We need a hydraulic bottle jack for truck and farm-machinery repair crews. They lift 20 t axles at the roadside, a few times a week, in rain and road salt. The jacking pads are flat, 50 mm across, and sit anywhere from 270 to 290 mm off the ground. Once the jack touches the pad, I want at least 140 mm of powered lift. Crews put it on a steel plate of 170 by 160 mm, so everything except the fitted lever has to stay inside that. It gets carried in one hand: 13.5 kg at most, with oil and lever. Loose bits go in a locker tray 320 mm long.

One person works it, with no more than 400 N at the hand at full load. It must hold the load without sinking while they work, and let it down under control using only what comes with the jack. If somebody tries to lift too much, it has to refuse before 25% over the rating, but still lift the full 20 t. Pumping on at the top of the lift mustn't break anything.

Plan on 20,000 a year at a works cost under 45 euros. We're a foundry and machine shop. Two things to live with: our drills wander if a hole is cut deeper than about ten diameters, and I have nobody to lap valve seats by hand.

**Design reasoning**

**What 20 t does to the jack**

The rating is 196 kN. It is worst in two states: raised on oil, and standing on a ram that is right down. The lever must turn a push below 400 N into that force, and the closed jack must slide under a pad at 270 mm.

A 60 mm bore gives 196,000 / 2,827 mm² = 69 MPa. A 50 mm bore would save oil, but needs 100 MPa, and its ram would be about 43 mm across. With the 38 mm chamber that the extension screw needs, that ram has 318 mm² of wall and carries 616 MPa, or 924 MPa at 1.5 times the rating, too much even for steel hardened to a yield of 900. A 70 mm bore needs 36% more oil and more strokes. I take 60 mm with a 53 mm ram.

**Reaching pads from 270 to 290 mm**

One ram has 142 mm of useful stroke in a closed height of 242 mm, and a hand-turned screw in its top adds 60 mm, so the saddle touches pads up to 302 mm with the whole stroke still in hand. A longer plain ram could cover the range, but the closed jack would be taller, and every empty gap would have to be pumped shut. At 0.78 mm a stroke, a 30 mm gap costs 39 strokes. A telescopic second ram would add another set of seals and ground faces.

The screw is Tr36 x 6, forged in 42CrMo4, with a 44 mm serrated saddle that fits the 50 mm pad. Just off its seat, 6.5 turns are engaged and bear 97 MPa. Its 28.6 mm neck carries 305 MPa. A circlip on the tail stops it from being wound out.

**Plunger, lever and the 400 N limit**

A 12 mm plunger needs 7.84 kN. The lever pivots 22 mm behind it, and the hand works about 660 mm from the pivot. The plunger's effective arm peaks at 22.6 mm, so the hand gives 7.84 kN × 22.6 / 660 = 268 N before friction. A 14 mm plunger takes 365 N before friction, which leaves too little.

The tray limits each lever piece to 320 mm. Three 280 mm tubes, each joint overlapping 62 mm, make 716 mm. Two would make 498 mm and need about 400 N before friction. Tube also saves about 0.8 kg against solid end pieces. With 300 N at the hand, the end tube carries about 358 MPa where it enters the middle one, so the tubes are quenched and tempered 42CrMo4, not ordinary structural steel.

With a fixed pivot, the plunger pin would move 4.6 mm sideways through the 53 degree swing, and the plunger has only 0.04 mm of play. The pivot therefore rides on two links that rock on the base. The yoke landing on the pump barrel ends the down stroke, and its spurs meeting the barrel's side end the up stroke. Neither touches a running face.

The cost aim decides the socket: a pressed yoke welded to a sawn piece of pipe, instead of a machined forging.

**A casting that holds the oil ways**

The base is ductile iron, sand cast, with foot, collar, pump boss, valve block and link lug in one piece. It gets draft, fillets and stock for machining. A fabricated base would need the same drilling, plus welds that have to stay oil-tight.

All passages are straight. The main gallery is 7 mm across and 65.5 mm long, 9.4 diameters, and a set screw driving a ball closes its mouth. Each valve's pocket, hole and 90 degree seat are cut on one axis. Pressing a ball into the seat coins its land, so nobody laps it.

**Holding, lowering and refusing**

Two 5 mm balls are the inlet and outlet valves. The outlet ball and a 6 mm release ball hold the raised load. The release screw has an M10 x 1 thread, so half a turn frees its ball by 0.5 mm. The notched end of a lever tube turns its cross pin.

The overload valve taps the gallery before the outlet ball, so a raised load never rests on it. Its spring is compressed 4.3 mm at 62.5 N/mm, which gives 269 N. On a seat circle of 2.12 mm that opens at 76 MPa, 110% of the rating. An adjusting screw takes up the spread between springs.

At 142 mm of lift the seal's lip reaches a dished 1.2 mm hole in the cylinder, and the oil spills back to the reservoir. The filler plug sits 13 mm lower than this hole, out of its jet. The guide bush meets the cap 2 mm later.

**Cylinder, ram and reservoir**

The cylinder is 42CrMo4 tube, 75 mm outside, threaded at both ends and honed. Its weakest pressurised ring is the 69 mm thread relief above the base's thread. Taken as a long tube, it sees 7.2 × 69.3 = 499 MPa at the bore, or 547 MPa when the overload valve opens.

The ram is hollow bar, because the screw needs the room. Its open lower end lets the stop ring in, and a pressed foot then closes it. With the ram down, the whole load crosses a ledge between 43.5 and 38 mm: 196,000 / 352 mm² = 557 MPa. The foot then bears on the base with 216 MPa.

Hand-worked lifting gear has to bear 1.5 times its rating without lasting deformation, here 836 MPa at the ledge and 749 MPa in the cylinder. Ram, foot and cylinder are therefore hardened and tempered to a yield of 900 MPa, which makes them slower to machine. The ram is also hard-chromed, at extra cost, because salt water gets under the oil film that bare steel would rely on. It is baked after plating, so that hydrogen doesn't crack it.

The guide bush is 34 mm long. One of 16 mm would allow 160 mm of lift, but at the top it would guide the ram over only 34 mm, and with the screw fully out a side load of 5% would press it with an estimated 140 MPa. The longer bush ends the lift at 142 mm and guides the ram over 52 mm. The same side load then puts about 69 kN on 60 x 30.5 mm of it, or 38 MPa. The cap's land above its O-ring has to take the side load as well, about 79 kN on 53 x 10.4 mm, or 143 MPa.

The reservoir is a drawn steel shell, 110 mm across and 2 mm thick. It holds about 507 cm³ below the filler hole, against 401 cm³ swept. A 5 mm cast wall within the same outside would leave about 395 cm³, too little. The cap, tightened to 150 Nm, clamps the shell between nylon packings with about 10 kN.

**Making and buying the rest**

At 20,000 a year, press tools pay for the yoke, links, carry handle and washer. Pins and studs are cold headed, and the cup seal, packings, filler plug and valve cover are moulded. Balls, O-rings, back-up rings, circlips, cotters, spring pin, set screw and snap buttons are bought in standard sizes.

**Order of assembly**

1. Plug the gallery, coin the seats, and fit the check balls and the outlet ball's keeper.
2. Fit the cylinder O-ring and screw in the cylinder at 600 Nm.
3. Put the screw in the ram, add its stop ring through the open end, press in the foot, and stack bush, back-up ring, seal and circlip.
4. Insert the ram, then fit lower packing, shell with handle, upper packing and cap.
5. Fit washer, barrel, both valves and plunger, then socket and links on greased pins.
6. Fill, bleed and plug. Set the overload valve on a rig and fit its cover.

**Check against the brief**

- 20 t: the stresses worked out above stay below yield for a centred load at the rating, and those in the hardened ram, foot and cylinder also at 1.5 times it. The base and the rim of the lever sleeve are to be proof-tested.
- Pads at 270 to 290 mm: met, the screw alone covers 242 to 302 mm. The 44 mm saddle fits the 50 mm pad.
- Powered lift of 140 mm: met, 142 mm.
- Plate of 170 by 160 mm: met, about 153 by 145 mm over pump pins and release screw, with the carry handle down.
- Mass of 13.5 kg: estimated at 12.1 kg with oil and lever, to be weighed.
- Tray of 320 mm: met, 280 mm.
- Hand force of 400 N: estimated at 300 N with greased pins and 370 N dry, to be tested.
- Refusal before 125%: set to 110% on the rig, to be tested.
- Top of lift: the bypass and stop are there, to be tested.
- Holding without sinking, and controlled lowering: to be tested. Half a turn of the release screw would let the full load down at roughly 0.3 m/s, so a throttle in the release way has to be sized first.
- Weather and duty: to be tested. The ram is hard-chromed against salt water. The plunger is still bare steel and needs a rust-resistant finish.
- Drilling and seats: met, no hole is cut deeper than ten diameters and no seat is lapped.
- 45 euros: not costed yet, which must be done before release. The drawn shell, welded socket, headed pins and standard rings serve it.

The weak spots come from the low closed height and stay open. At full lift the ram is guided over only 52 mm, to be tested with the screw fully out and a side load of 5%, which presses the cap's land with an estimated 143 MPa and could score it. The cap therefore needs a longer land or a bearing ring, to be worked out before that test. At 1.5 times the rating, the ledge in the ram has only about 8% in hand to yield, so every hardened batch needs a hardness check. Loads must stand square on the saddle.

design.py (build123d, millimetres) builds the pieces and their assembly, and ends with product, the parts list, where each made piece names the folder of its shop programs. Its other words: bodies: what moves as one, the first standing still; joins: how the copies of a body hold; joints: a tree, each at 0 in the pose drawn; flexible: thin and springy; stops: copies that meet at the end of a range; loops: pins that close a linkage; springs: their two ends; order: each copy with the way it comes from, and how far; show: about six seconds of the product at work; beside: lies by the product; carries: the load of its use; yearly: how many are made in a year; spec: the ratings, loads, sizes and flows of such a product. Part 1 of 2:

FILE: design.py
"""Hydraulic bottle jack, 20 t: ram down, screw in, lever socket at the end of its down stroke."""
import math

from build123d import *


CLOSED_H = 242
RATED = 196000  # newtons: 69 MPa in the bore, 7.8 kN on the plunger, 300 N at the hand with greased pins
BORE = 60
STROKE = 144  # the bypass opens 2 before the end
EXTENSION = 60
RUN, REAM, RELIEF_OVER = 0.1, 0.5, 0.6  # running clearance, what a port's reamer takes, how far a relief clears its inner thread

# Base casting
DRAFT, LEAST_DRAFT = 2, 1.2
FOOT_W, FOOT_L, FOOT_R, FOOT_T = 124, 140, 16, 6
RIM_H, RIM_W = 9, 6
COLLAR_D, COLLAR_H = 120, 43
RIB_T, RIB_H = 8, 28
BLOCK_Y, BLOCK_LEAN, BLOCK_FLARE, ARCH_R = -66, 10, 2.5, 12.5
PUMP_X, BOSS_D, BOSS_H, BOSS_TOP_D = 75, 32, 47, 28
WAIST_R, BLEND_R = 8, 2
PAD_X, PAD_W, PAD_H, LEFT_PAD_H = 91, 22, 25, 35
LUG_T, LUG_R = 17, 10
BASE_PIN_Y, BASE_PIN_Z = 25, 29

# Seats and oil ways in the base
SEAT_D, SEAT_Z = 110.6, 39  # takes the shell
FLOOR_Z, SUMP_D, SUMP_H = 24, 37, 2.5  # floor of the cylinder, and a recess for the ram's nose
FOOT_THREAD, CYLINDER_PITCH, RELIEF_W = 72, 2, 3.15  # M72 x 2, tightened to 600 Nm: 64 kN against the 47 kN with which the oil lifts the cylinder
FOOT_RING, FOOT_CORD, FOOT_GLAND, FOOT_GLAND_W = 61, 2.5, 2, 3.2  # O-ring of 90 Shore, in a groove of the floor
WELL_Z, WELL_D, WELL_THREAD_Z = 24.5, 16.5, 26.75  # pump well
SUCTION_D, SUCTION_X, SUCTION_Y, SUCTION_Z, SPOT_D = 5.5, 44, 5.5, 10, 12  # aslant from a conical spot in the reservoir to under the inlet ball
GALLERY_D, GALLERY_Y, GALLERY_Z, GALLERY_L = 7, -3.5, 8, 65.5  # from the pump to the outlet ball and the overload valve
FEED_D, DELIVERY_X, DELIVERY_Y = 3, 73.5, -2.5  # from the pump well down to the gallery
PLUG_D, PLUG_PITCH, PLUG_L, PLUG_SUNK, PLUG_BALL = 10, 1.5, 8, 0.5, 8  # an M10 set screw drives a ball into the gallery's mouth
BALL_PLAY = 0.8  # each ball has a pocket, and in it a 90 degree seat that is cut on the axis of its hole
CHECK_BALL, CHECK_SEAT, CHECK_LIFT, INLET_Y, OUTLET_X = 5, 3, 1.5, 3, 24.5
KEEPER_D, KEEPER_H, KEEPER_HOLE, PRESS = 8, 4, 2, 0.04
PORT_LEAD, LEAD_TOOL = 3, 20  # 30 degree lead-in for the O-rings of both ports
RELEASE_X, RELEASE_Z, RELEASE_TILT = -5, 24.5, 18
OVERLOAD_X, OVERLOAD_Z = 17, 21.5
OVERLOAD_TILT, OVERLOAD_TURN = 13, 9  # it points at the gallery, ahead of the outlet ball, so a raised load never rests on it
RELEASE_BORE, RELEASE_THREAD, RELEASE_PITCH, RELEASE_BALL, RELEASE_SEAT = 12, 10, 1, 6, 3.5  # M10 x 1
RELEASE_DEPTHS = 13, 22, 23.6, 26.5, 38  # seal bore, thread, tap drill, ball, seat hole
OVERLOAD_BORE, OVERLOAD_THREAD, OVERLOAD_PITCH, OVERLOAD_BALL, OVERLOAD_SEAT = 14, 12, 1.25, 3, 1.6  # M12 x 1.25
OVERLOAD_DEPTHS = 14, 28, 47, 50.3, 58.5  # seal bore, thread, spring chamber, ball, seat hole
RELEASE_FEED_Y = -25.5  # from the cylinder's floor
RELEASE_RETURN, OVERLOAD_RETURN = (-9, -38.5), (25, -31.5)  # to the reservoir, clear of the ports' threads

# Ram and extension screw
RAM_D, RAM_FOOT_D = 53, 35
SPIGOT_D, SPIGOT_L, SPIGOT_SUNK = 44, 20, 0.5  # the foot is pressed into the hollow ram, against a shoulder
CLIP_Z, CLIP_D, CLIP_W, CLIP_T = 3, 33, 1.6, 1.5  # groove for a circlip DIN 471 35 x 1.5
SEAL_H, SEAL_HEEL, SEAL_LIP, LIP_Z, LIP_T, HEEL_PLAY = 7, 3, 0.5, 0.8, 1.5, 0.3  # only the thin lips are oversize
HEEL_RING_D, HEEL_RING_T = 55, 2  # back-up ring, let into the seal's heel
BUSH_H, BUSH_PLAY, BUSH_FIT = 34, 0.06, 0.04  # play in the bore and on the ram
SADDLE_D, SADDLE_H = 44, 12
TEETH, TOOTH_PITCH, TOOTH_DEPTH = 8, 5, 0.7
SCREW_D, LEAD, THREAD_DEPTH, THREAD_TIP = 36, 6, 3.5, 2.1  # Tr36 x 6
NUT_H, CHAMBER_D = 48, 38  # the stop ring is fitted through the chamber, before the foot closes it
SCREW_CORE, NECK_L, TAIL_L = 28.6, 9, 5
TAIL_D, RING_GROOVE_D = 28, 26.6  # groove for the stop ring, a circlip DIN 471 28 x 1.5

# Cylinder, shell and cap
CYLINDER_D, FOOT_THREAD_L, TOP_THREAD, TOP_THREAD_L = 75, 17, 70, 14.5  # M70 x 2
LEAD_IN, CAP_GAP = 2.5, 1  # the cylinder ends short of the cap, whose whole pull goes through the shell
BYPASS_D, DISH_R, DISH = 1.2, 5, 0.3  # its mouth is dished, so the seal's lip lets the oil go before it reaches the hole
SHELL_D, SHELL_H, SHELL_T, SHOULDER_R = 110, 172, 2, 15
FACING = 0.4  # both rims are turned flat
PACKING_T, PACKING_W, PACKING_PLAY = 1.5, 3, 0.3  # hard nylon: the cap clamps the shell on them with 10 kN, at 150 Nm
FILLER_Z, FILLER_D = 158, 8  # below the bypass, out of its jet
FLANGE_D, FLANGE_H, HEX_AF, HEX_H, HEX_TURN = 85, 6, 76, 9.5, -9
SKIRT_D, SKIRT_H, NECK_HOLE = 78, 19, 78.6  # the cap's skirt passes the shell's neck
CAP_RING, CAP_CORD, CAP_GROOVE_D, CAP_GROOVE_W, CAP_GROOVE_Z = 52.5, 3, 58, 4.15, 0.5

# Carry handle
STUD_Z, STUD_D, STUD_L, STUD_HEAD, STUD_HEAD_H = 190, 6, 3.5, 10, 2
STRAP_W, STRAP_T, STRAP_R, STRAP_REACH, STRAP_GAP = 15, 2.5, 8, 91, 0.5

# Pump and linkage
PLUNGER_PIN_Z = 100
PLUNGER_D, PLUNGER_PLAY, PLUNGER_TOP, PLUNGER_CLEAR = 12, 0.04, 8, 1  # it stops clear of the soft washer
CORD, GLAND, GROOVE_W, SMALL_RING, OVERLOAD_RING = 2, 1.65, 2.5, 8.5, 10.5  # O-rings of plunger and valve screws
PLUNGER_GROOVE_Z, BACKUP_T = 3, 1.5
WASHER_D, WASHER_HOLE, WASHER_T = 16, 9, 1.5  # it clears the delivery hole and keeps the inlet ball
BARREL_AF, BARREL_TOP, BARREL_HEX_Z, BARREL_TURN = 20, 87, 60, 10
BARREL_THREAD, BARREL_PITCH, BARREL_THREAD_Z, BARREL_NOSE = 18, 1.5, 56, 3  # M18 x 1.5; the turns above the boss are drawn plain
PIN_D, PIN_HOLE, PIN_HEAD, PIN_HEAD_H, COTTER_D, PIN_END = 8, 8.2, 11.5, 2.5, 2, 3.5
PLATE_T, PLAY = 3, 0.2
YOKE_GAP, YOKE_R, YOKE_FRONT, YOKE_HEEL, YOKE_TOP = 12.6, 4, 17, 9, 14
ARM_Y, ARM_Z = 22, 5  # link pin from plunger pin, in the yoke
THROAT, SPUR = (18, -8), (40, -19)  # a spur of each cheek, between the links, meets the barrel's hexagon and ends the up stroke
LINK_W, LINK_T = 18, 4
SLEEVE_D, SLEEVE_L, SLEEVE_Z, SLEEVE_MOUTH = 26.9, 68, 26, 24
SLEEVE_T, SLEEVE_BORE, SLEEVE_DEPTH = 4.5, 21, 63  # thick 3/4 inch pipe, drilled to size; the lever bottoms on the shoulder that is left
DROOP, SWING, PUMP_STROKE = 3, 53, 20  # the socket's angle below level, its swing, and the plunger's stroke

# Valve parts
STEM_D, STEM_OUT, CROSS_PIN_D, CROSS_PIN_L, CROSS_PIN_OUT, CROSS_PIN_TURN = 10, 12, 4, 26, 7, 12
RELEASE_LAND, RELEASE_L, TIP_D, RELEASE_TURNS = 12, 20.5, 6, 8  # its O-ring stays in the bore until the thread has run out
ADJUSTER_AT, ADJUSTER_LAND, ADJUSTER_L = 6, 6, 20
GLAND_RIM, UNDERCUT = 1, 2  # of both screws: land behind the O-ring, and thread relief
SPRING_D, SPRING_WIRE, SPRING_L, SPRING_FREE, SPRING_COILS = 10, 2, 18, 22.3, 5  # 270 N: set on a rig to open at 110% of the rating
GUIDE_D, GUIDE_T, GUIDE_STEM, NOSE_D, GUIDE_NOSE, OVERLOAD_LIFT = 10, 2, 5.5, 3, 3.4, 1
COVER_AT, COVER_H, COVER_T = 2, 3.5, 1.2
BARB_AT, BARB_W, BARB_TIGHT = 1.8, 0.6, 0.5  # the cover's barb
SLOT_W, SLOT_DEPTH = 1.5, 1

# Lever: two thin tubes plug into the ends of a wide one, and either fits the sleeve
TUBE_L = 280
WIDE_D, WIDE_T, THIN_D, THIN_T = 25, 2, 20, 2.5  # drawn tubes, EN 10305-1: 1 of play
BUTTON_D, WIDE_HOLE_AT, WIDE_HOLE_SINK = 6, 22, 9
BUTTON_AT, BUTTON_STAND, BUTTON_BORE, BUTTON_BORE_L = 40, 3.2, 17, 75  # seat of a snap button for 20 mm tube
NOTCH_W, NOTCH_L = 5, 8  # fits the release screw's cross pin
WIDE_AT, THIN_AT = (-109, -119, 10.5), [(-140, -99, 12.8), (-165, -71, 14.9)]  # x, y and angle on the floor

# Sizes that follow
RING_TOP = -NUT_H - EXTENSION
SHELL_Z = SEAT_Z + PACKING_T
HANDLE_REST = math.degrees(math.asin(SHELL_D / 2 / math.hypot(STRAP_REACH, STRAP_W / 2)) + math.atan(STRAP_W / 2 / STRAP_REACH))  # it lies on the shell
CAP_Z = SHELL_Z + SHELL_H + PACKING_T
SEAL_Z = CLIP_Z + CLIP_W
PISTON_H = SEAL_Z + SEAL_H + BUSH_H
SUMP_Z = FLOOR_Z - SUMP_H
RAM_Z = SUMP_Z + PISTON_H
RAM_L = CLOSED_H - SADDLE_H - RAM_Z
SCREW_L = NUT_H + EXTENSION + TAIL_L
NUT_BORE = SCREW_D - LEAD
NUT_Z = RAM_L - NUT_H
SPIGOT_Z = PISTON_H + SPIGOT_SUNK
CAP_STOP = RAM_Z + STROKE - CAP_Z
CYLINDER_L = CAP_Z + CAP_STOP - CAP_GAP - FLOOR_Z
TOP_RELIEF_Z = CYLINDER_L - TOP_THREAD_L - RELIEF_W
BYPASS_Z = SEAL_Z + LIP_Z - SUMP_H + STROKE - 2 + math.sqrt(2 * DISH_R * DISH)
DISH_AT = Vector(0, BORE / 2 + DISH - DISH_R, BYPASS_Z)
BUSH_LAND = BUSH_H - LEAD_IN - CAP_GAP  # at full lift it still lies wholly in the bore
FOOT_GLAND_D = FOOT_RING + 2 * FOOT_CORD
CAP_TOP = FLANGE_H + HEX_H
BARREL_Z = WELL_Z + WASHER_T
PLUNGER_L = PLUNGER_PIN_Z + PLUNGER_TOP - BARREL_Z - PLUNGER_CLEAR
YOKE_W = YOKE_GAP + 2 * PLATE_T
LINKS_W = YOKE_W + 2 * (PLAY + LINK_T)
PLUNGER_PIN_L, LINK_PIN_L = (grip + PLAY + COTTER_D / 2 + PIN_END for grip in (YOKE_W, LINKS_W))
SOCKET = Location((PUMP_X, 0, PLUNGER_PIN_Z), (DROOP, 0, 0))
TOP_PIN = (SOCKET * Pos(0, ARM_Y, ARM_Z)).position
BASE_PIN = Vector(PUMP_X, BASE_PIN_Y, BASE_PIN_Z)
LINK_L = (TOP_PIN - BASE_PIN).length
DOWN, INWARD = Vector(0, 0, -1), Vector(-1, 0, 0)
RELEASE_IN = DOWN.rotate(Axis.X, 90 - RELEASE_TILT)
OVERLOAD_IN = DOWN.rotate(Axis.X, 90 - OVERLOAD_TILT).rotate(Axis.Z, -OVERLOAD_TURN)
RELEASE, OVERLOAD = (Plane((x, BLOCK_Y + z * math.tan(math.radians(BLOCK_LEAN)), z), way.cross(-DOWN), -way)
                     for x, z, way in ((RELEASE_X, RELEASE_Z, RELEASE_IN), (OVERLOAD_X, OVERLOAD_Z, OVERLOAD_IN)))
RELEASE_BALL_AT, OVERLOAD_BALL_AT = RELEASE_DEPTHS[3], OVERLOAD_DEPTHS[3]
INLET_BALL = Vector(PUMP_X, INLET_Y, WELL_Z - CHECK_LIFT - math.sqrt((CHECK_BALL / 2) ** 2 - (WASHER_HOLE / 2 - INLET_Y) ** 2))
OUTLET_BALL = Vector(OUTLET_X, GALLERY_Y, FLOOR_Z - KEEPER_H - CHECK_LIFT - CHECK_BALL / 2)
GALLERY = Vector(PAD_X, GALLERY_Y, GALLERY_Z)
PLUG_CORE, PLUG_BALL_AT = PLUG_D - PLUG_PITCH, PLUG_SUNK + PLUG_L + PLUG_BALL / 2
PLUG_DEPTH = PLUG_BALL_AT + math.sqrt(PLUG_BALL ** 2 - GALLERY_D ** 2) / 2 - (PLUG_CORE - GALLERY_D) / 2 / math.tan(math.radians(59))
PLUG_THREAD_L = PLUG_SUNK + PLUG_L + 1.6 * PLUG_PITCH
SUCTION = Edge.make_line((SUCTION_X + SPOT_D / 4, SUCTION_Y, SEAT_Z - SPOT_D / 4), (PUMP_X, SUCTION_Y, SUCTION_Z))
GUIDE_STEM_L = SPRING_L - OVERLOAD_LIFT
GUIDE_AT = ADJUSTER_AT + ADJUSTER_L + SPRING_L
RELEASE_TIP = RELEASE_BALL_AT - RELEASE_BALL / 2
DIMPLE = GUIDE_AT + GUIDE_T + GUIDE_NOSE - OVERLOAD_BALL_AT + OVERLOAD_BALL / math.sqrt(2)


# Holes of the base: mouth, way, diameter, depth of the full diameter, angle of the tool's point
def ball_seat(mouth, way, ball, at, hole, depth):
    """Pocket, hole and seat for a ball whose centre lies so deep."""
    return [(mouth, way, ball + BALL_PLAY, at + ball / 10, 118), (mouth, way, hole, depth, 118), (mouth, way, ball, at + ball / math.sqrt(2) - ball / 2, 90)]


def valve_port(port, bore, core, ball, hole, depths):
    """Seal bore before reaming, thread core, lead-in and ball seat."""
    mouth, way = port.origin, -port.z_dir
    return [(mouth, way, bore - REAM, depths[0] + 0.6, 180), (mouth, way, round(core, 1), depths[2], 118),
            (mouth, way, LEAD_TOOL, (bore + PORT_LEAD - LEAD_TOOL) * math.cos(math.radians(30)), 60), *ball_seat(mouth, way, ball, depths[3], hole, depths[4])]


def down_to(port, x, y, top):
    """An upright hole from the height top into a valve port."""
    z = port.origin.Z + (y - port.origin.Y) * port.z_dir.Z / port.z_dir.Y
    return (x, y, top), DOWN, FEED_D, round(top - z - FEED_D / 2, 1), 118


OIL_WAYS = {
    "suction spot": ((SUCTION_X, SUCTION_Y, SEAT_Z), DOWN, SPOT_D, 0, 90),
    "spot's pilot": ((SUCTION_X, SUCTION_Y, SEAT_Z), DOWN, FEED_D, SPOT_D / 2, 118),
    "delivery": ((DELIVERY_X, DELIVERY_Y, WELL_Z), DOWN, FEED_D, WELL_Z - GALLERY_Z - FEED_D / 2, 118),
    "release feed": down_to(RELEASE, RELEASE_X, RELEASE_FEED_Y, FLOOR_Z),
    "release return": down_to(RELEASE, *RELEASE_RETURN, SEAT_Z),
    "overload return": down_to(OVERLOAD, *OVERLOAD_RETURN, SEAT_Z)}
CHECK_SEATS = [ball_seat((ball.X, ball.Y, top), DOWN, CHECK_BALL, top - ball.Z, CHECK_SEAT, top - foot)
               for ball, top, foot in ((INLET_BALL, WELL_Z, SUCTION_Z + 1), (OUTLET_BALL, FLOOR_Z, GALLERY_Z))]
RELEASE_HOLES = valve_port(RELEASE, RELEASE_BORE, RELEASE_THREAD - RELEASE_PITCH, RELEASE_BALL, RELEASE_SEAT, RELEASE_DEPTHS)
OVERLOAD_HOLES = valve_port(OVERLOAD, OVERLOAD_BORE, OVERLOAD_THREAD - OVERLOAD_PITCH, OVERLOAD_BALL, OVERLOAD_SEAT, OVERLOAD_DEPTHS)
PORTS = [(RELEASE, RELEASE_BORE, RELEASE_THREAD, RELEASE_PITCH, RELEASE_DEPTHS, RELEASE_HOLES),
         (OVERLOAD, OVERLOAD_BORE, OVERLOAD_THREAD, OVERLOAD_PITCH, OVERLOAD_DEPTHS, OVERLOAD_HOLES)]

# Turned outlines: (diameter, height)
CYLINDER_OUTLINE = [(FOOT_THREAD - 2.6, 0), (FOOT_THREAD, 1.3), (FOOT_THREAD, FOOT_THREAD_L + RELIEF_W), (CYLINDER_D, FOOT_THREAD_L + RELIEF_W),
                    (CYLINDER_D, TOP_RELIEF_Z), (TOP_THREAD, TOP_RELIEF_Z), (TOP_THREAD, CYLINDER_L - 1.3), (TOP_THREAD - 2.6, CYLINDER_L)]
CYLINDER_RELIEFS = [(FOOT_THREAD - 3, FOOT_THREAD_L, RELIEF_W), (TOP_THREAD - 3, TOP_RELIEF_Z, RELIEF_W)]
BUSH_OUTLINE = [(BORE - BUSH_PLAY, 0), (BORE - BUSH_PLAY, BUSH_LAND), (BORE - 2, BUSH_LAND + 1), (BORE - 2, BUSH_H)]
RAM_OUTLINE = [(RAM_D, 0), (RAM_D, RAM_L - 2), (RAM_D - 1.5, RAM_L)]
RAM_INSIDE = [(SPIGOT_D + 1, 0), (SPIGOT_D, 0.5), (SPIGOT_D, SPIGOT_SUNK + SPIGOT_L), (CHAMBER_D, SPIGOT_SUNK + SPIGOT_L), (CHAMBER_D, NUT_Z),
              (NUT_BORE, NUT_Z), (NUT_BORE, RAM_L - 1), (NUT_BORE + 2, RAM_L)]
RAM_FOOT_OUTLINE = [(RAM_FOOT_D - 1, 0), (RAM_FOOT_D, 1), (RAM_FOOT_D, SPIGOT_Z), (SPIGOT_D + PRESS, SPIGOT_Z),
                    (SPIGOT_D + PRESS, SPIGOT_Z + SPIGOT_L - 1), (SPIGOT_D - 0.5, SPIGOT_Z + SPIGOT_L)]
SCREW_OUTLINE = [(TAIL_D - 2, -SCREW_L), (TAIL_D, 1 - SCREW_L), (TAIL_D, RING_TOP + 1), (SCREW_D, RING_TOP + 4),
                 (SCREW_D, -NECK_L), (SCREW_CORE, -NECK_L), (SCREW_CORE, 0), (SADDLE_D - 1, 0), (SADDLE_D, 0.5), (SADDLE_D, SADDLE_H - 1), (SADDLE_D - 2, SADDLE_H)]
RELEASE_OUTLINE = [(TIP_D, -RELEASE_TIP), (TIP_D, -RELEASE_L), (RELEASE_THREAD - 1.4, -RELEASE_L), (RELEASE_THREAD, 0.7 - RELEASE_L), (RELEASE_THREAD, -RELEASE_LAND),
                   (RELEASE_BORE - RUN, -RELEASE_LAND), (RELEASE_BORE - RUN, 0), (STEM_D, 0), (STEM_D, STEM_OUT - 1), (STEM_D - 2, STEM_OUT)]
RELEASE_GROOVES = [(RELEASE_THREAD - 1.6, -RELEASE_LAND - UNDERCUT, UNDERCUT), (RELEASE_BORE - 2 * GLAND, GLAND_RIM - RELEASE_LAND, GROOVE_W)]
ADJUSTER_OUTLINE = [(OVERLOAD_THREAD - 2, -ADJUSTER_L), (OVERLOAD_THREAD, 1 - ADJUSTER_L), (OVERLOAD_THREAD, -ADJUSTER_LAND),
                    (OVERLOAD_BORE - RUN, -ADJUSTER_LAND), (OVERLOAD_BORE - RUN, 0)]
ADJUSTER_GROOVES = [(OVERLOAD_THREAD - 2, -ADJUSTER_LAND - UNDERCUT, UNDERCUT), (OVERLOAD_BORE - 2 * GLAND, GLAND_RIM - ADJUSTER_LAND, GROOVE_W)]
GUIDE_OUTLINE = [(NOSE_D, -GUIDE_T - GUIDE_NOSE), (NOSE_D, -GUIDE_T - 1), (GUIDE_STEM, -GUIDE_T), (GUIDE_D, -GUIDE_T), (GUIDE_D, 0), (GUIDE_STEM, 0), (GUIDE_STEM, GUIDE_STEM_L)]
PLUNGER_OUTLINE = [(PLUNGER_D - 1, 0), (PLUNGER_D - PLUNGER_PLAY, 1), (PLUNGER_D - PLUNGER_PLAY, PLUNGER_L - 1), (PLUNGER_D - 2, PLUNGER_L)]
PLUNGER_GROOVE = (PLUNGER_D - 2 * GLAND, PLUNGER_GROOVE_Z, GROOVE_W + BACKUP_T)
CAP_OUTLINE = [(SKIRT_D - 2, -SKIRT_H), (SKIRT_D, 1 - SKIRT_H), (SKIRT_D, 0), (FLANGE_D - 1, 0), (FLANGE_D, 0.5), (FLANGE_D, FLANGE_H)]
CAP_INSIDE = [(TOP_THREAD, -SKIRT_H), (TOP_THREAD, CAP_STOP), (RAM_D + RUN + 1, CAP_STOP), (RAM_D + RUN, CAP_STOP + 1), (RAM_D + RUN, CAP_TOP - 0.5), (RAM_D + RUN + 1, CAP_TOP)]

BARREL_OUTLINE = [(WASHER_D, 0), (WASHER_D, BARREL_NOSE), (BARREL_THREAD, BARREL_NOSE + 1), (BARREL_THREAD, BARREL_HEX_Z - BARREL_Z), (BARREL_AF - 0.5, BARREL_HEX_Z - BARREL_Z),
                  (BARREL_AF + 3.5, BARREL_HEX_Z - BARREL_Z + 1.2), (BARREL_AF + 3.5, BARREL_TOP - BARREL_Z - 1.2), (BARREL_AF - 0.5, BARREL_TOP - BARREL_Z)]
# A cheek of the yoke from its bend: (y, z) or (y, z, corner radius); the front is notched for the sleeve
CHEEK_Y, NOTCH_Z = PLATE_T + YOKE_R - YOKE_FRONT, SLEEVE_Z - SLEEVE_D / 2
YOKE_LOW, HEEL_LOW = ((PLUNGER_PIN_Z - BARREL_TOP + y * math.sin(math.radians(DROOP))) / math.cos(math.radians(DROOP))
                      for y in (CHEEK_Y, YOKE_HEEL))  # this edge lands flat on the barrel and ends the down stroke

CHEEK = [(CHEEK_Y, -YOKE_LOW), (YOKE_HEEL, -HEEL_LOW, 6), (*THROAT, 6), (*SPUR, 3), (ARM_Y + 9, YOKE_TOP, 4), (CHEEK_Y + 3, YOKE_TOP), (CHEEK_Y, NOTCH_Z)]
UP = (Align.CENTER, Align.CENTER, Align.MIN)


def half(*points):
    """Half a section through (diameter, height) points, to revolve about z."""
    return Plane.XZ * Face(Wire.make_polygon([(d / 2, z) for d, z in points]))


def solid_half(points):
    """The same, closed along the axis."""
    return half((0, points[0][1]), *points, (0, points[-1][1]))


def band(d0, d1, z, height):
    """Half the section of a plain ring or groove."""
    return half((d0, z), (d1, z), (d1, z + height), (d0, z + height))


def drilled(mouth, way, d, depth, angle=118):
    """The room that a drill or a countersink leaves."""
    back, tip = min(depth, 0) - 2, depth + d / 2 / math.tan(math.radians(angle / 2))
    return Plane(mouth, z_dir=way) * Solid.revolve(half((0, back), (d, back), (d, depth), (0, tip)), 360, Axis.Z)


def thread_turn(root, crest):
    """One turn of a trapezoidal groove, from z = 0 on +x."""
    flank = abs(crest - root) / 2 * math.tan(math.radians(15))
    section = half((root, -THREAD_TIP / 2), (crest, -THREAD_TIP / 2 - flank), (crest, THREAD_TIP / 2 + flank), (root, THREAD_TIP / 2))
    return Solid.sweep(section, Edge.make_helix(LEAD, LEAD, root / 2), is_frenet=True)


def on_collar(edge):
    """Whether an edge lies where a rib or the valve block meets the collar."""
    points = [edge @ t for t in (0.1, 0.5, 0.9)]
    return all(1.5 < p.Z < COLLAR_H - 2 and p.X < SHELL_D / 2 - 5 and abs(math.hypot(p.X, p.Y) + p.Z * math.tan(math.radians(DRAFT)) - COLLAR_D / 2) < 0.01 for p in points)


def make_base_casting(stock=0):
    """The base as cast, with stock on the pump boss."""
    corner = Vector(FOOT_W / 2 - FOOT_R, FOOT_L / 2 - FOOT_R)
    rib_end = corner.length + FOOT_R - RIM_W / 2
    with BuildPart() as rib:
        with BuildSketch(Plane.XZ):
            Polygon((0, 1), (rib_end, 1), (rib_end, RIM_H - 1), (COLLAR_D / 2 - 4, RIB_H), (0, RIB_H), align=None)
        extrude(amount=RIB_T / 2, both=True)
        draft(rib.faces().filter_by(Axis.Y), Plane.XY, DRAFT)
        fillet([e for e in rib.edges() if RIM_H < e.center().Z < RIB_H - 2 and e.center().X > COLLAR_D / 2], 2)
    with BuildPart() as block:
        with BuildSketch(Plane.XZ.offset(-BLOCK_Y)) as face:
            for x, z in ((RELEASE_X, RELEASE_Z), (OVERLOAD_X, OVERLOAD_Z)):
                with BuildLine():
                    arch = CenterArc((x, z), ARCH_R, 5, 170)
                    Polyline(arch @ 1, (x - ARCH_R - BLOCK_FLARE, 1), (x + ARCH_R + BLOCK_FLARE, 1), arch @ 0)
                make_face()
            fillet(face.vertices().filter_by_position(Axis.X, RELEASE_X, OVERLOAD_X).sort_by(Axis.Y)[-1], 4)
        extrude(amount=-2 * ARCH_R)
        split(bisect_by=Plane((0, BLOCK_Y, 0), z_dir=Vector(0, 1, 0).rotate(Axis.X, -BLOCK_LEAN)))
        fillet(block.faces().sort_by(Axis.Y)[0].edges().filter_by_position(Axis.Z, 2, COLLAR_H), 2)
    with BuildPart() as lug:
        with BuildSketch(Plane.YZ.offset(PUMP_X)):
            with BuildLine():
                eye = CenterArc((BASE_PIN_Y, BASE_PIN_Z), LUG_R, DRAFT, 90 - DRAFT)
                Polyline(eye @ 1, (0, BASE_PIN_Z + LUG_R), (0, 0), (BASE_PIN_Y + LUG_R + 1, 0), eye @ 0)
            make_face()
        extrude(amount=LUG_T / 2, both=True)
        draft(lug.faces().filter_by(Axis.X), Plane.XY.offset(BASE_PIN_Z), LEAST_DRAFT)
        with BuildSketch():  # a sole plate ties the lug to the foot
            Rectangle(PUMP_X, BASE_PIN_Y + LUG_R, align=Align.MIN)
        extrude(amount=FOOT_T - 1, taper=DRAFT)
    with BuildPart() as collar:
        with BuildSketch() as plan:
            Circle(COLLAR_D / 2)
            with Locations((PUMP_X, 0)):
                Circle(BOSS_D / 2)
            fillet([v for v in plan.vertices() if abs(v.Y) > 1], WAIST_R)
        extrude(amount=COLLAR_H, taper=DRAFT)
        fillet(collar.edges().group_by(Axis.Z)[-1], 1)
        with BuildSketch(Plane.XY.offset(COLLAR_H - 1)), Locations((PUMP_X, 0)):
            Circle(BOSS_TOP_D / 2)
        extrude(amount=BOSS_H - COLLAR_H + 1 + stock, taper=2 * DRAFT)
    with BuildPart() as pads:
        for end, height in ((PAD_X, PAD_H), (0.5 - FOOT_W / 2, LEFT_PAD_H)):
            with BuildSketch(), Locations((end - math.copysign(PAD_W / 2, end), 0)):
                RectangleRounded(PAD_W, PAD_W, 2)
            extrude(amount=height, taper=LEAST_DRAFT)
            fillet(pads.edges().group_by(Axis.Z)[-1], 1)
    with BuildPart() as body:
        add([collar.part, block.part])
        for x, y in ((1, 1), (-1, 1), (-1, -1), (1, -1)):
            add(rib.part, rotation=(0, 0, math.degrees(math.atan2(y * corner.Y, x * corner.X))))
        fillet([e for e in body.edges() if on_collar(e)], BLEND_R)
        Box(4 * FOOT_W, 4 * FOOT_W, FOOT_T, align=UP)
        fillet(body.faces().filter_by(Plane.XY).sort_by(SortBy.AREA)[-2].inner_wires()[0].edges(), BLEND_R - 0.5)
    with BuildPart() as foot:
        with BuildSketch():
            RectangleRounded(FOOT_W, FOOT_L, FOOT_R)
        extrude(amount=RIM_H, taper=3 * DRAFT)
        with BuildSketch(Plane.XY.offset(FOOT_T - 1)):
            RectangleRounded(FOOT_W - 2 * RIM_W - 3, FOOT_L - 2 * RIM_W - 3, FOOT_R - RIM_W - 1.5)
        extrude(amount=RIM_H, taper=-25, mode=Mode.SUBTRACT)
        fillet(foot.edges().group_by(Axis.Z)[-1], BLEND_R)
    with BuildPart() as base:
        add(body.part)
        with BuildSketch():  # the plate and its blends end within the rim
            Circle(4 * FOOT_W)
            RectangleRounded(FOOT_W - RIM_W / 2, FOOT_L - RIM_W / 2, FOOT_R - RIM_W / 4, mode=Mode.SUBTRACT)
        add(extrude(amount=RIM_H, mode=Mode.PRIVATE) - collar.part, mode=Mode.SUBTRACT)
        add([foot.part, lug.part, pads.part])
    return base.part


def make_base():
    with BuildPart() as base:
        add(make_base_casting())
        revolve(solid_half([(FOOT_THREAD, FLOOR_Z), (FOOT_THREAD, SEAT_Z), (SEAT_D, SEAT_Z), (SEAT_D, BOSS_H)]), Axis.Z, mode=Mode.SUBTRACT)
        revolve(band(0, FOOT_THREAD + RELIEF_OVER, FLOOR_Z, RELIEF_W), Axis.Z, mode=Mode.SUBTRACT)
        revolve(band(0, SUMP_D, SUMP_Z, SUMP_H), Axis.Z, mode=Mode.SUBTRACT)
        revolve(band(FOOT_GLAND_D - 2 * FOOT_GLAND_W, FOOT_GLAND_D, FLOOR_Z - FOOT_GLAND, FOOT_GLAND), Axis.Z, mode=Mode.SUBTRACT)
        holes = [*OIL_WAYS.values(), *CHECK_SEATS[0], *CHECK_SEATS[1], (SUCTION @ 0, SUCTION % 0, SUCTION_D, SUCTION.length),
                 (GALLERY, INWARD, GALLERY_D, GALLERY_L), (GALLERY, INWARD, PLUG_CORE, PLUG_DEPTH), (GALLERY, INWARD, PLUG_D, PLUG_THREAD_L, 180)]
        for port, bore, screw, _, depths, drillings in PORTS:
            holes += [(port.origin, -port.z_dir, bore, depths[0], 180), (port.origin, -port.z_dir, screw, depths[1], 180), *drillings]
        holes += [((PUMP_X, 0, BOSS_H), DOWN, d, BOSS_H - z, 180) for d, z in ((WELL_D, WELL_Z), (BARREL_THREAD, WELL_THREAD_Z))]
        holes += [((OUTLET_X, GALLERY_Y, FLOOR_Z), DOWN, KEEPER_D, KEEPER_H, 180), (BASE_PIN - INWARD * LUG_T / 2, INWARD, PIN_HOLE, LUG_T + 1, 180)]
        for hole in holes:
            add(drilled(*hole), mode=Mode.SUBTRACT)
    return base.part


def make_cylinder():
    with BuildPart() as cylinder:
        revolve(half((BORE, 0), *CYLINDER_OUTLINE, (BORE + 2, CYLINDER_L), (BORE, CYLINDER_L - LEAD_IN)), Axis.Z)
        for d, z, width in CYLINDER_RELIEFS:
            revolve(band(d, CYLINDER_D, z, width), Axis.Z, mode=Mode.SUBTRACT)
        add(drilled((0, CYLINDER_D / 2, BYPASS_Z), (0, -1, 0), BYPASS_D, CYLINDER_D - BORE), mode=Mode.SUBTRACT)
        with Locations(DISH_AT):
            Sphere(DISH_R, mode=Mode.SUBTRACT)
    return cylinder.part


def make_shell_cup(inset=0):
    """The solid that the shell's outside bounds, or one that lies inset within it."""
    with BuildPart() as cup:
        Cylinder(SHELL_D / 2 - inset, SHELL_H + FACING - inset, align=UP)
        fillet(cup.edges().sort_by(Axis.Z)[-1], SHOULDER_R - inset)
    return cup.part


def make_shell():
    with BuildPart() as shell:
        add(make_shell_cup())
        add(make_shell_cup(SHELL_T), mode=Mode.SUBTRACT)
        split(bisect_by=Plane.XY.offset(SHELL_H), keep=Keep.BOTTOM)
        Cylinder(NECK_HOLE / 2, SHELL_H, align=UP, mode=Mode.SUBTRACT)
        add(drilled((0, SHELL_D / 2, FILLER_Z - SHELL_Z), (0, -1, 0), FILLER_D, 2 * SHELL_T), mode=Mode.SUBTRACT)
    return shell.part


def make_cap_hexagon(stock=0):
    with BuildPart() as hexagon:
        with BuildSketch(Plane.XY.offset(FLANGE_H)):
            RegularPolygon(HEX_AF / 2, 6, major_radius=False)
        extrude(amount=HEX_H + stock, taper=DRAFT)
        revolve(solid_half([(FLANGE_D - 0.5, FLANGE_H), (FLANGE_D - 1, CAP_TOP - 4), (HEX_AF - 2 - 2.5 * stock, CAP_TOP + stock)]), Axis.Z, mode=Mode.INTERSECT)
    return hexagon.part


def make_cap():
    with BuildPart() as cap:
        revolve(solid_half(CAP_OUTLINE), Axis.Z)
        add(make_cap_hexagon())
        revolve(solid_half(CAP_INSIDE), Axis.Z, mode=Mode.SUBTRACT)
        revolve(band(0, TOP_THREAD + RELIEF_OVER, CAP_STOP - RELIEF_W, RELIEF_W), Axis.Z, mode=Mode.SUBTRACT)
        revolve(band(0, CAP_GROOVE_D, CAP_GROOVE_Z, CAP_GROOVE_W), Axis.Z, mode=Mode.SUBTRACT)
    return cap.part


def make_ram():
    turn = thread_turn(NUT_BORE + 2 * THREAD_DEPTH, NUT_BORE - 1)
    with BuildPart() as ram:
        revolve(half(*RAM_OUTLINE, *RAM_INSIDE[::-1]), Axis.Z)
        for k in range(-1, NUT_H // LEAD + 1):
            add(Pos(0, 0, NUT_Z + k * LEAD) * turn, mode=Mode.SUBTRACT)
    return ram.part


def make_ram_foot():
    with BuildPart() as foot:
        revolve(solid_half(RAM_FOOT_OUTLINE), Axis.Z)
        revolve(band(CLIP_D, RAM_D, CLIP_Z, CLIP_W), Axis.Z, mode=Mode.SUBTRACT)
    return foot.part


def make_extension_screw():
    turn = thread_turn(SCREW_D - 2 * THREAD_DEPTH, SCREW_D + 1)
    with BuildPart() as screw:
        revolve(solid_half(SCREW_OUTLINE[:6]), Axis.Z)
        for k in range(1, SCREW_L // LEAD + 2):
            add(Pos(0, 0, -(k + 0.5) * LEAD) * turn, mode=Mode.SUBTRACT)
        revolve(solid_half(SCREW_OUTLINE[5:]), Axis.Z)
        revolve(band(RING_GROOVE_D, SCREW_D, RING_TOP - CLIP_W, CLIP_W), Axis.Z, mode=Mode.SUBTRACT)
        for plane in (Plane.XZ, Plane.YZ):  # serrations
            with BuildSketch(plane), Locations((0, SADDLE_H)), GridLocations(TOOTH_PITCH, 0, TEETH, 1):
                RegularPolygon(TOOTH_DEPTH, 4)
            extrude(amount=SADDLE_D, both=True, mode=Mode.SUBTRACT)
    return screw.part


def make_guide_bush():
    inner = RAM_FOOT_D + BUSH_FIT
    with BuildPart() as bush:
        revolve(half((inner, 0), *BUSH_OUTLINE, (inner + 1, BUSH_H), (inner, BUSH_H - 0.5)), Axis.Z)
    return bush.part


def make_cup_seal():
    """Lips down, drawn free: they press on the bore and on the ram's foot, and the heel stands clear of both."""
    root = SEAL_H - SEAL_HEEL
    inner, outer = ([(d - out * (2 * LIP_T + 2), root), (d - out * 2 * LIP_T, 0), (d, 0), (d + out * 2 * SEAL_LIP, LIP_Z), (d - out * HEEL_PLAY, root - 1)]
                    for d, out in ((RAM_FOOT_D, -1), (BORE, 1)))
    with BuildPart() as seal:
        revolve(half(*inner[::-1], *outer, (BORE - HEEL_PLAY, SEAL_H), (RAM_FOOT_D + HEEL_PLAY, SEAL_H)), Axis.Z)
        revolve(band(HEEL_RING_D, BORE, SEAL_H - HEEL_RING_T, HEEL_RING_T), Axis.Z, mode=Mode.SUBTRACT)
    return seal.part


def make_ring(inner, outer, height):
    """Packings, pump washer, and the room that a coil spring takes."""
    with BuildPart() as ring:
        revolve(band(inner, outer, 0, height), Axis.Z)
    return ring.part


def make_lower_packing():
    return make_ring(SEAT_D - PACKING_PLAY - 2 * PACKING_W, SEAT_D - PACKING_PLAY, PACKING_T)


def make_upper_packing():
    return make_ring(SKIRT_D + PACKING_PLAY, SKIRT_D + PACKING_PLAY + 2 * PACKING_W, PACKING_T)


def make_pump_washer():
    return make_ring(WASHER_HOLE, WASHER_D, WASHER_T)


def make_overload_spring():
    return make_ring(SPRING_D - 2 * SPRING_WIRE, SPRING_D, SPRING_L)


def make_filler_plug():
    with BuildPart() as plug:
        revolve(solid_half([(FILLER_D - 2, -SHELL_T - 4), (FILLER_D + 2.5, -SHELL_T - 1), (FILLER_D + 2.5, -SHELL_T - 0.3), (FILLER_D + 1, -SHELL_T - 0.3),
                            (FILLER_D + 1, 0), (FILLER_D + 6, 0), (FILLER_D + 5.5, 3)]), Axis.Z)
        fillet(plug.edges().sort_by(Axis.Z)[-1], 1.5)
    return plug.part


def u_section(gap, radius, thickness, back, end):
    """A strip bent to a U in plan: the inside of its back lies at y = back, and its legs end at y = end."""
    with BuildSketch() as section:
        for grow, mode in ((thickness, Mode.ADD), (0, Mode.SUBTRACT)):
            with Locations((0, back - grow)):
                RectangleRounded(gap + 2 * grow, 2 * (end - back), radius + grow, align=(Align.CENTER, Align.MIN), mode=mode)
        with Locations((0, end)):
            Rectangle(2 * gap, 2 * (end - back), align=(Align.CENTER, Align.MIN), mode=Mode.SUBTRACT)
    return section.sketch


def make_carry_handle():
    with BuildPart() as handle:
        extrude(u_section(SHELL_D + 2 * STRAP_GAP, STRAP_R, STRAP_T, -STRAP_REACH, STRAP_W / 2), STRAP_W / 2, both=True)
        with BuildSketch(Plane.YZ):
            Circle(STRAP_W / 2)
            Rectangle(2 * STRAP_REACH, STRAP_W, align=(Align.MAX, Align.CENTER))
            Circle(STUD_D / 2 + PLAY, mode=Mode.SUBTRACT)
        extrude(amount=SHELL_D, both=True, mode=Mode.INTERSECT)
    return handle.part


def make_headed(d, length, head, height):
    """A cold-headed blank: head above z = 0, shank below."""
    with BuildPart() as pin:
        revolve(solid_half([(d, -length), (d, 0), (head, 0), (head, height)]), Axis.Z)
        fillet(pin.edges().sort_by(Axis.Z)[-1], height / 3)
    return pin.part


def make_handle_stud():
    return make_headed(STUD_D, STUD_L, STUD_HEAD, STUD_HEAD_H)


def make_pin_blank(length):
    with BuildPart() as pin:
        add(make_headed(PIN_D, length, PIN_HEAD, PIN_HEAD_H))
        chamfer(pin.edges().sort_by(Axis.Z)[0], 0.5)
    return pin.part


def make_pin(length):
    with BuildPart() as pin:
        add(make_pin_blank(length))
        with Locations((0, 0, PIN_END - length)):
            Cylinder(COTTER_D / 2, PIN_HEAD, rotation=(90, 0, 0), mode=Mode.SUBTRACT)
    return pin.part


def make_plunger_pin():
    return make_pin(PLUNGER_PIN_L)

def make_link_pin():
    return make_pin(LINK_PIN_L)

def make_pump_barrel():
    hex_z, top = BARREL_HEX_Z - BARREL_Z, BARREL_TOP - BARREL_Z
    with BuildPart() as barrel:
        with BuildSketch():
            RegularPolygon(BARREL_AF / 2, 6, major_radius=False)
        extrude(amount=top)
        revolve(half((PLUNGER_D, 0), *BARREL_OUTLINE, (PLUNGER_D + 1, top), (PLUNGER_D, top - 1.5)), Axis.Z, mode=Mode.INTERSECT)
    return barrel.part


def make_plunger():
    d, z, width = PLUNGER_GROOVE
    with BuildPart() as plunger:
        revolve(solid_half(PLUNGER_OUTLINE), Axis.Z)
        revolve(band(d, PLUNGER_D, z, width), Axis.Z, mode=Mode.SUBTRACT)
        with Locations((0, 0, PLUNGER_L - PLUNGER_TOP)):
            Cylinder(PIN_HOLE / 2, PLUNGER_D, rotation=(0, 90, 0), mode=Mode.SUBTRACT)
    return plunger.part


def make_yoke():
    with BuildPart() as yoke:
        extrude(u_section(YOKE_GAP, YOKE_R, PLATE_T, PLATE_T - YOKE_FRONT, SPUR[0]), -SPUR[1], both=True)
        with BuildSketch(Plane.YZ) as side:
            Polygon((-YOKE_FRONT, CHEEK[0][1]), *[corner[:2] for corner in CHEEK], (-YOKE_FRONT, CHEEK[-1][1]), align=None)
            for y, z, radius in [corner for corner in CHEEK if len(corner) == 3]:
                fillet(side.vertices().sort_by_distance((y, z, 0))[0], radius)
            with Locations((0, 0), (ARM_Y, ARM_Z)):
                Circle(PIN_HOLE / 2, mode=Mode.SUBTRACT)
        extrude(amount=YOKE_W, both=True, mode=Mode.INTERSECT)
    return yoke.part


def make_sleeve():
    with BuildPart() as sleeve:
        revolve(band(SLEEVE_D - 2 * SLEEVE_T, SLEEVE_D, 0, SLEEVE_L), Axis.Z)
        add([drilled((0, 0, SLEEVE_L), DOWN, SLEEVE_BORE, SLEEVE_DEPTH), drilled((0, 0, SLEEVE_L), DOWN, SLEEVE_MOUTH, 0, 90)], mode=Mode.SUBTRACT)
    return sleeve.part


def make_link():
    with BuildPart() as link:
        with BuildSketch():
            SlotCenterToCenter(LINK_L, LINK_W)
            with GridLocations(LINK_L, 0, 2, 1):
                Circle(PIN_HOLE / 2, mode=Mode.SUBTRACT)
        extrude(amount=LINK_T)
    return link.part


def make_ball_keeper():
    with BuildPart() as keeper:
        Cylinder((KEEPER_D + PRESS) / 2, KEEPER_H, align=UP)
        chamfer(keeper.edges().sort_by(Axis.Z)[0], 0.4)
        with GridLocations(2 * KEEPER_HOLE, 0, 2, 1):
            Hole(KEEPER_HOLE / 2)
    return keeper.part


def make_release_screw():
    with BuildPart() as screw:
        revolve(solid_half(RELEASE_OUTLINE), Axis.Z)
        for d, z, width in RELEASE_GROOVES:
            revolve(band(d, RELEASE_BORE, z, width), Axis.Z, mode=Mode.SUBTRACT)
        with Locations((0, 0, CROSS_PIN_OUT)):
            Cylinder(CROSS_PIN_D / 2, RELEASE_BORE, rotation=(0, 90, 0), mode=Mode.SUBTRACT)
    return screw.part


def make_adjusting_screw():
    with BuildPart() as screw:
        revolve(solid_half(ADJUSTER_OUTLINE), Axis.Z)
        for d, z, width in ADJUSTER_GROOVES:
            revolve(band(d, OVERLOAD_BORE, z, width), Axis.Z, mode=Mode.SUBTRACT)
        Box(OVERLOAD_BORE, SLOT_W, 2 * SLOT_DEPTH, mode=Mode.SUBTRACT)
    return screw.part


def make_spring_guide():
    nose = -GUIDE_T - GUIDE_NOSE
    with BuildPart() as guide:
        revolve(half((0, nose + DIMPLE), (2 * DIMPLE, nose), *GUIDE_OUTLINE, (0, GUIDE_STEM_L)), Axis.Z)
    return guide.part


def make_valve_cover():
    with BuildPart() as cover:
        revolve(half((0, 0), (OVERLOAD_BORE - 1, 0), (OVERLOAD_BORE - RUN, -0.6), (OVERLOAD_BORE, 0.2 - BARB_AT), (OVERLOAD_BORE + BARB_TIGHT, -BARB_AT), (OVERLOAD_BORE + BARB_TIGHT, -BARB_AT - BARB_W),
                     (OVERLOAD_BORE - RUN, -COVER_H), (OVERLOAD_BORE - 2 * COVER_T, -COVER_H), (OVERLOAD_BORE - 2 * COVER_T - 0.2, -SLOT_DEPTH - COVER_T), (0, -SLOT_DEPTH - COVER_T)), Axis.Z)
        fillet(cover.edges().filter_by(GeomType.CIRCLE).sort_by(SortBy.RADIUS)[0], COVER_T / 3)
        with PolarLocations(0, 2, 0, 180):
            Box(OVERLOAD_BORE - 5, SLOT_W, 2 * SLOT_DEPTH, mode=Mode.SUBTRACT)
    return cover.part


def make_wide_tube():
    with BuildPart() as tube:
        revolve(band(WIDE_D - 2 * WIDE_T, WIDE_D, 0, TUBE_L), Axis.Z)
        for z in (WIDE_HOLE_AT, TUBE_L - WIDE_HOLE_AT):
            add([drilled((WIDE_D / 2, 0, z), INWARD, *hole) for hole in ((BUTTON_D + 0.5, 2 * WIDE_T), (WIDE_HOLE_SINK, 0, 90))], mode=Mode.SUBTRACT)
    return tube.part


def make_thin_tube():
    with BuildPart() as tube:
        revolve(band(THIN_D - 2 * THIN_T, THIN_D, 0, TUBE_L), Axis.Z)
        add(drilled((0, 0, 0), -DOWN, BUTTON_BORE, BUTTON_BORE_L), mode=Mode.SUBTRACT)
        add(drilled((THIN_D / 2, 0, BUTTON_AT), INWARD, BUTTON_D + 0.3, 2 * THIN_T), mode=Mode.SUBTRACT)
        with BuildSketch(Plane.YZ), Locations((0, TUBE_L)):
            SlotOverall(2 * NOTCH_L, NOTCH_W, rotation=90)
        extrude(amount=THIN_D, both=True, mode=Mode.SUBTRACT)
    return tube.part


# Bought parts
def make_o_ring(bore, cord):
    with BuildPart() as ring:
        Torus((bore + cord) / 2, cord / 2)
    return ring.part


def make_ball(d):
    with BuildPart() as ball:
        Sphere(d / 2)
    return ball.part


def make_gallery_screw():
    with BuildPart() as screw:
        Cylinder(PLUG_D / 2, PLUG_L, align=(Align.CENTER, Align.CENTER, Align.MAX))
        chamfer(screw.edges().sort_by(Axis.Z)[0], 0.6)
        with BuildSketch():
            RegularPolygon(PLUG_D / 4, 6, major_radius=False)
        extrude(amount=-PLUG_D / 2, mode=Mode.SUBTRACT)
    return screw.part


def make_cross_pin():
    """A slotted spring pin, drawn as driven in."""
    with BuildPart() as pin:
        Cylinder(CROSS_PIN_D / 2, CROSS_PIN_L)
        chamfer(pin.edges().filter_by(GeomType.CIRCLE), 0.4)
        Cylinder(CROSS_PIN_D / 2 - 0.8, CROSS_PIN_L, mode=Mode.SUBTRACT)
        Box(0.5, CROSS_PIN_D, CROSS_PIN_L, align=(Align.CENTER, Align.MAX, Align.CENTER), mode=Mode.SUBTRACT)
    return pin.part


def make_back_up_ring(inner, outer, height):
    with BuildPart() as ring:
        revolve(band(inner, outer, 0, height), Axis.Z)
        Box(outer, 0.2, 8 * height, rotation=(45, 0, 0), align=(Align.MIN, Align.CENTER, Align.CENTER), mode=Mode.SUBTRACT)
    return ring.part


def make_circlip(groove, back, lug, gap):
    inner = groove / 2
    with BuildPart() as clip:
        with BuildSketch():
            with Locations((0, 0.2 * back)):
                Circle(inner + 0.8 * back)
            Rectangle(3 * gap, inner + lug, align=(Align.CENTER, Align.MAX))
            Circle(inner + lug, mode=Mode.INTERSECT)
            Circle(inner, mode=Mode.SUBTRACT)
            Rectangle(gap, groove, align=(Align.CENTER, Align.MAX), mode=Mode.SUBTRACT)
            with Locations((0, -inner - gap / 2)), GridLocations(2 * gap, 0, 2, 1):
                Circle(gap / 4, mode=Mode.SUBTRACT)
        extrude(amount=CLIP_T)
    return clip.part


def make_cotter():
    """Through a pin whose axis is z: eye on +y, legs opened on -y."""
    wire, out = COTTER_D - 0.25, PIN_D / 2
    with BuildPart() as cotter:
        Cylinder(wire / 2, PIN_D + 2, rotation=(90, 0, 0))
        with Locations((0, out + 1.8)):
            Torus(1.25, 0.5)
        with Locations((0, -out - 0.6)), PolarLocations(3.5, 2, -150, 240):
            Box(7, wire / 2, wire / 1.2)
    return cotter.part


def make_snap_button():
    """In a thin tube whose axis is z, with its button along x."""
    leaf, wide = 0.5, 8
    x = math.sqrt(BUTTON_BORE ** 2 - wide ** 2) / 2 - leaf / 2
    with BuildPart() as clip:
        with BuildSketch(Plane.XZ):
            with BuildLine():
                FilletPolyline((x, -5), (x, 5), (2.4, 32.75), (-2.4, 32.75), (-x, 5), (-x, -5), radius=1.8)
            trace(line_width=leaf)
        extrude(amount=wide / 2, both=True)
        with BuildSketch(Plane.YZ.offset(x)):
            Circle(BUTTON_D / 2)
        extrude(amount=THIN_D / 2 + BUTTON_STAND - x)
        fillet(clip.faces().sort_by(Axis.X)[-1].edges(), 0.4 * BUTTON_D)
    return clip.part


def lying(x, y, angle, d):
    """The place of a lever tube on the floor."""
    return Pos(x, y, d / 2) * Rot(0, 0, -angle) * Rot(-90, 0, 0)


RAM_FOOT = Pos(0, 0, SUMP_Z)
SCREW = Pos(0, 0, RAM_Z + RAM_L)
PLUNGER = Pos(PUMP_X, 0, BARREL_Z + PLUNGER_CLEAR)
RELEASE_SCREW = RELEASE.location * Rot(0, 0, CROSS_PIN_TURN)
ACROSS = Rot(0, 90, 0)
LINK = Plane((TOP_PIN + BASE_PIN) / 2, TOP_PIN - BASE_PIN, (1, 0, 0)).location

if __name__ == "__main__":
    link, stud, cotter, thin_tube, button = make_link(), make_handle_stud(), make_cotter(), make_thin_tube(), make_snap_button()
    check_ball, link_pin, small_o_ring = make_ball(CHECK_BALL), make_link_pin(), make_o_ring(SMALL_RING, CORD)
    assembly = Compound(children=[
        Location() * make_base(),  # Base-1
        Pos(GALLERY + INWARD * PLUG_BALL_AT) * make_ball(PLUG_BALL),  # Gallery ball-1
        Pos(GALLERY + INWARD * PLUG_SUNK) * ACROSS * make_gallery_screw(),  # Gallery screw-1
        Pos(INLET_BALL) * check_ball,  # Check ball-1
        Pos(OUTLET_BALL) * check_ball,  # Check ball-2
        Pos(OUTLET_X, GALLERY_Y, FLOOR_Z - KEEPER_H) * make_ball_keeper(),  # Ball keeper-1
        Pos(0, 0, FLOOR_Z) * make_cylinder(),  # Cylinder-1
        Pos(0, 0, FLOOR_Z - FOOT_GLAND / 2) * make_o_ring(FOOT_RING, FOOT_CORD),  # Cylinder O-ring-1
        Pos(0, 0, RAM_Z) * make_ram(),  # Ram-1
        RAM_FOOT * make_ram_foot(),  # Ram foot-1
        RAM_FOOT * Pos(0, 0, SEAL_Z + SEAL_H) * make_guide_bush(),  # Guide bush-1
        RAM_FOOT * Pos(0, 0, SEAL_Z + SEAL_H - HEEL_RING_T) * make_back_up_ring(HEEL_RING_D, BORE, HEEL_RING_T),  # Ram back-up ring-1
        RAM_FOOT * Pos(0, 0, SEAL_Z) * make_cup_seal(),  # Cup seal-1
        RAM_FOOT * Pos(0, 0, SEAL_Z - CLIP_T) * make_circlip(CLIP_D, 3.9, 5.6, 5),  # Circlip-1
        SCREW * make_extension_screw(),  # Extension screw-1
        SCREW * Pos(0, 0, RING_TOP - CLIP_T) * make_circlip(RING_GROOVE_D, 3.2, 4.7, 4.2),  # Stop ring-1
        Pos(0, 0, SEAT_Z) * make_lower_packing(),  # Lower packing-1
        Pos(0, 0, SHELL_Z) * make_shell(),  # Shell-1
        Pos(0, 0, CAP_Z - PACKING_T) * make_upper_packing(),  # Upper packing-1
        Pos(0, 0, CAP_Z) * Rot(0, 0, HEX_TURN) * make_cap(),  # Cap-1
        Pos(0, 0, CAP_Z + CAP_GROOVE_Z + CAP_GROOVE_W / 2) * make_o_ring(CAP_RING, CAP_CORD),  # Cap O-ring-1
        Pos(0, SHELL_D / 2, FILLER_Z) * Rot(-90, 0, 0) * make_filler_plug(),  # Filler plug-1
        *[Rot(0, 0, turn) * Pos(SHELL_D / 2 + STUD_L, 0, STUD_Z) * ACROSS * stud for turn in (0, 180)],  # Handle stud
        Pos(0, 0, STUD_Z) * Rot(90 + HANDLE_REST, 0, 0) * make_carry_handle(),  # Carry handle-1
        Pos(PUMP_X, 0, WELL_Z) * make_pump_washer(),  # Pump washer-1
        Pos(PUMP_X, 0, BARREL_Z) * Rot(0, 0, BARREL_TURN) * make_pump_barrel(),  # Pump barrel-1
        PLUNGER * make_plunger(),  # Plunger-1
        PLUNGER * Pos(0, 0, PLUNGER_GROOVE_Z + GROOVE_W / 2) * small_o_ring,  # Small O-ring-1
        PLUNGER * Pos(0, 0, PLUNGER_GROOVE_Z + GROOVE_W) * make_back_up_ring(PLUNGER_GROOVE[0], PLUNGER_D, BACKUP_T),  # Back-up ring-1
        SOCKET * make_yoke(),  # Yoke-1
        SOCKET * Pos(0, SLEEVE_L / 2, SLEEVE_Z) * Rot(90, 0, 0) * make_sleeve(),  # Sleeve-1
        SOCKET * Pos(YOKE_W / 2, 0, 0) * ACROSS * make_plunger_pin(),  # Plunger pin-1
        SOCKET * Pos(YOKE_W / 2 + PIN_END - PLUNGER_PIN_L, 0, 0) * ACROSS * cotter,  # Cotter-1
        *[LINK * Pos(0, 0, z) * link for z in (-LINKS_W / 2, LINKS_W / 2 - LINK_T)],  # Link
        *[Pos(at) * Pos(LINKS_W / 2, 0, 0) * ACROSS * link_pin for at in (TOP_PIN, BASE_PIN)],  # Link pin
        Pos(TOP_PIN) * Pos(LINKS_W / 2 + PIN_END - LINK_PIN_L, 0, 0) * ACROSS * cotter,  # Cotter-2
        Pos(BASE_PIN) * Pos(LINKS_W / 2 + PIN_END - LINK_PIN_L, 0, 0) * ACROSS * cotter,  # Cotter-3
        RELEASE.location * Pos(0, 0, -RELEASE_BALL_AT) * make_ball(RELEASE_BALL),  # Release ball-1
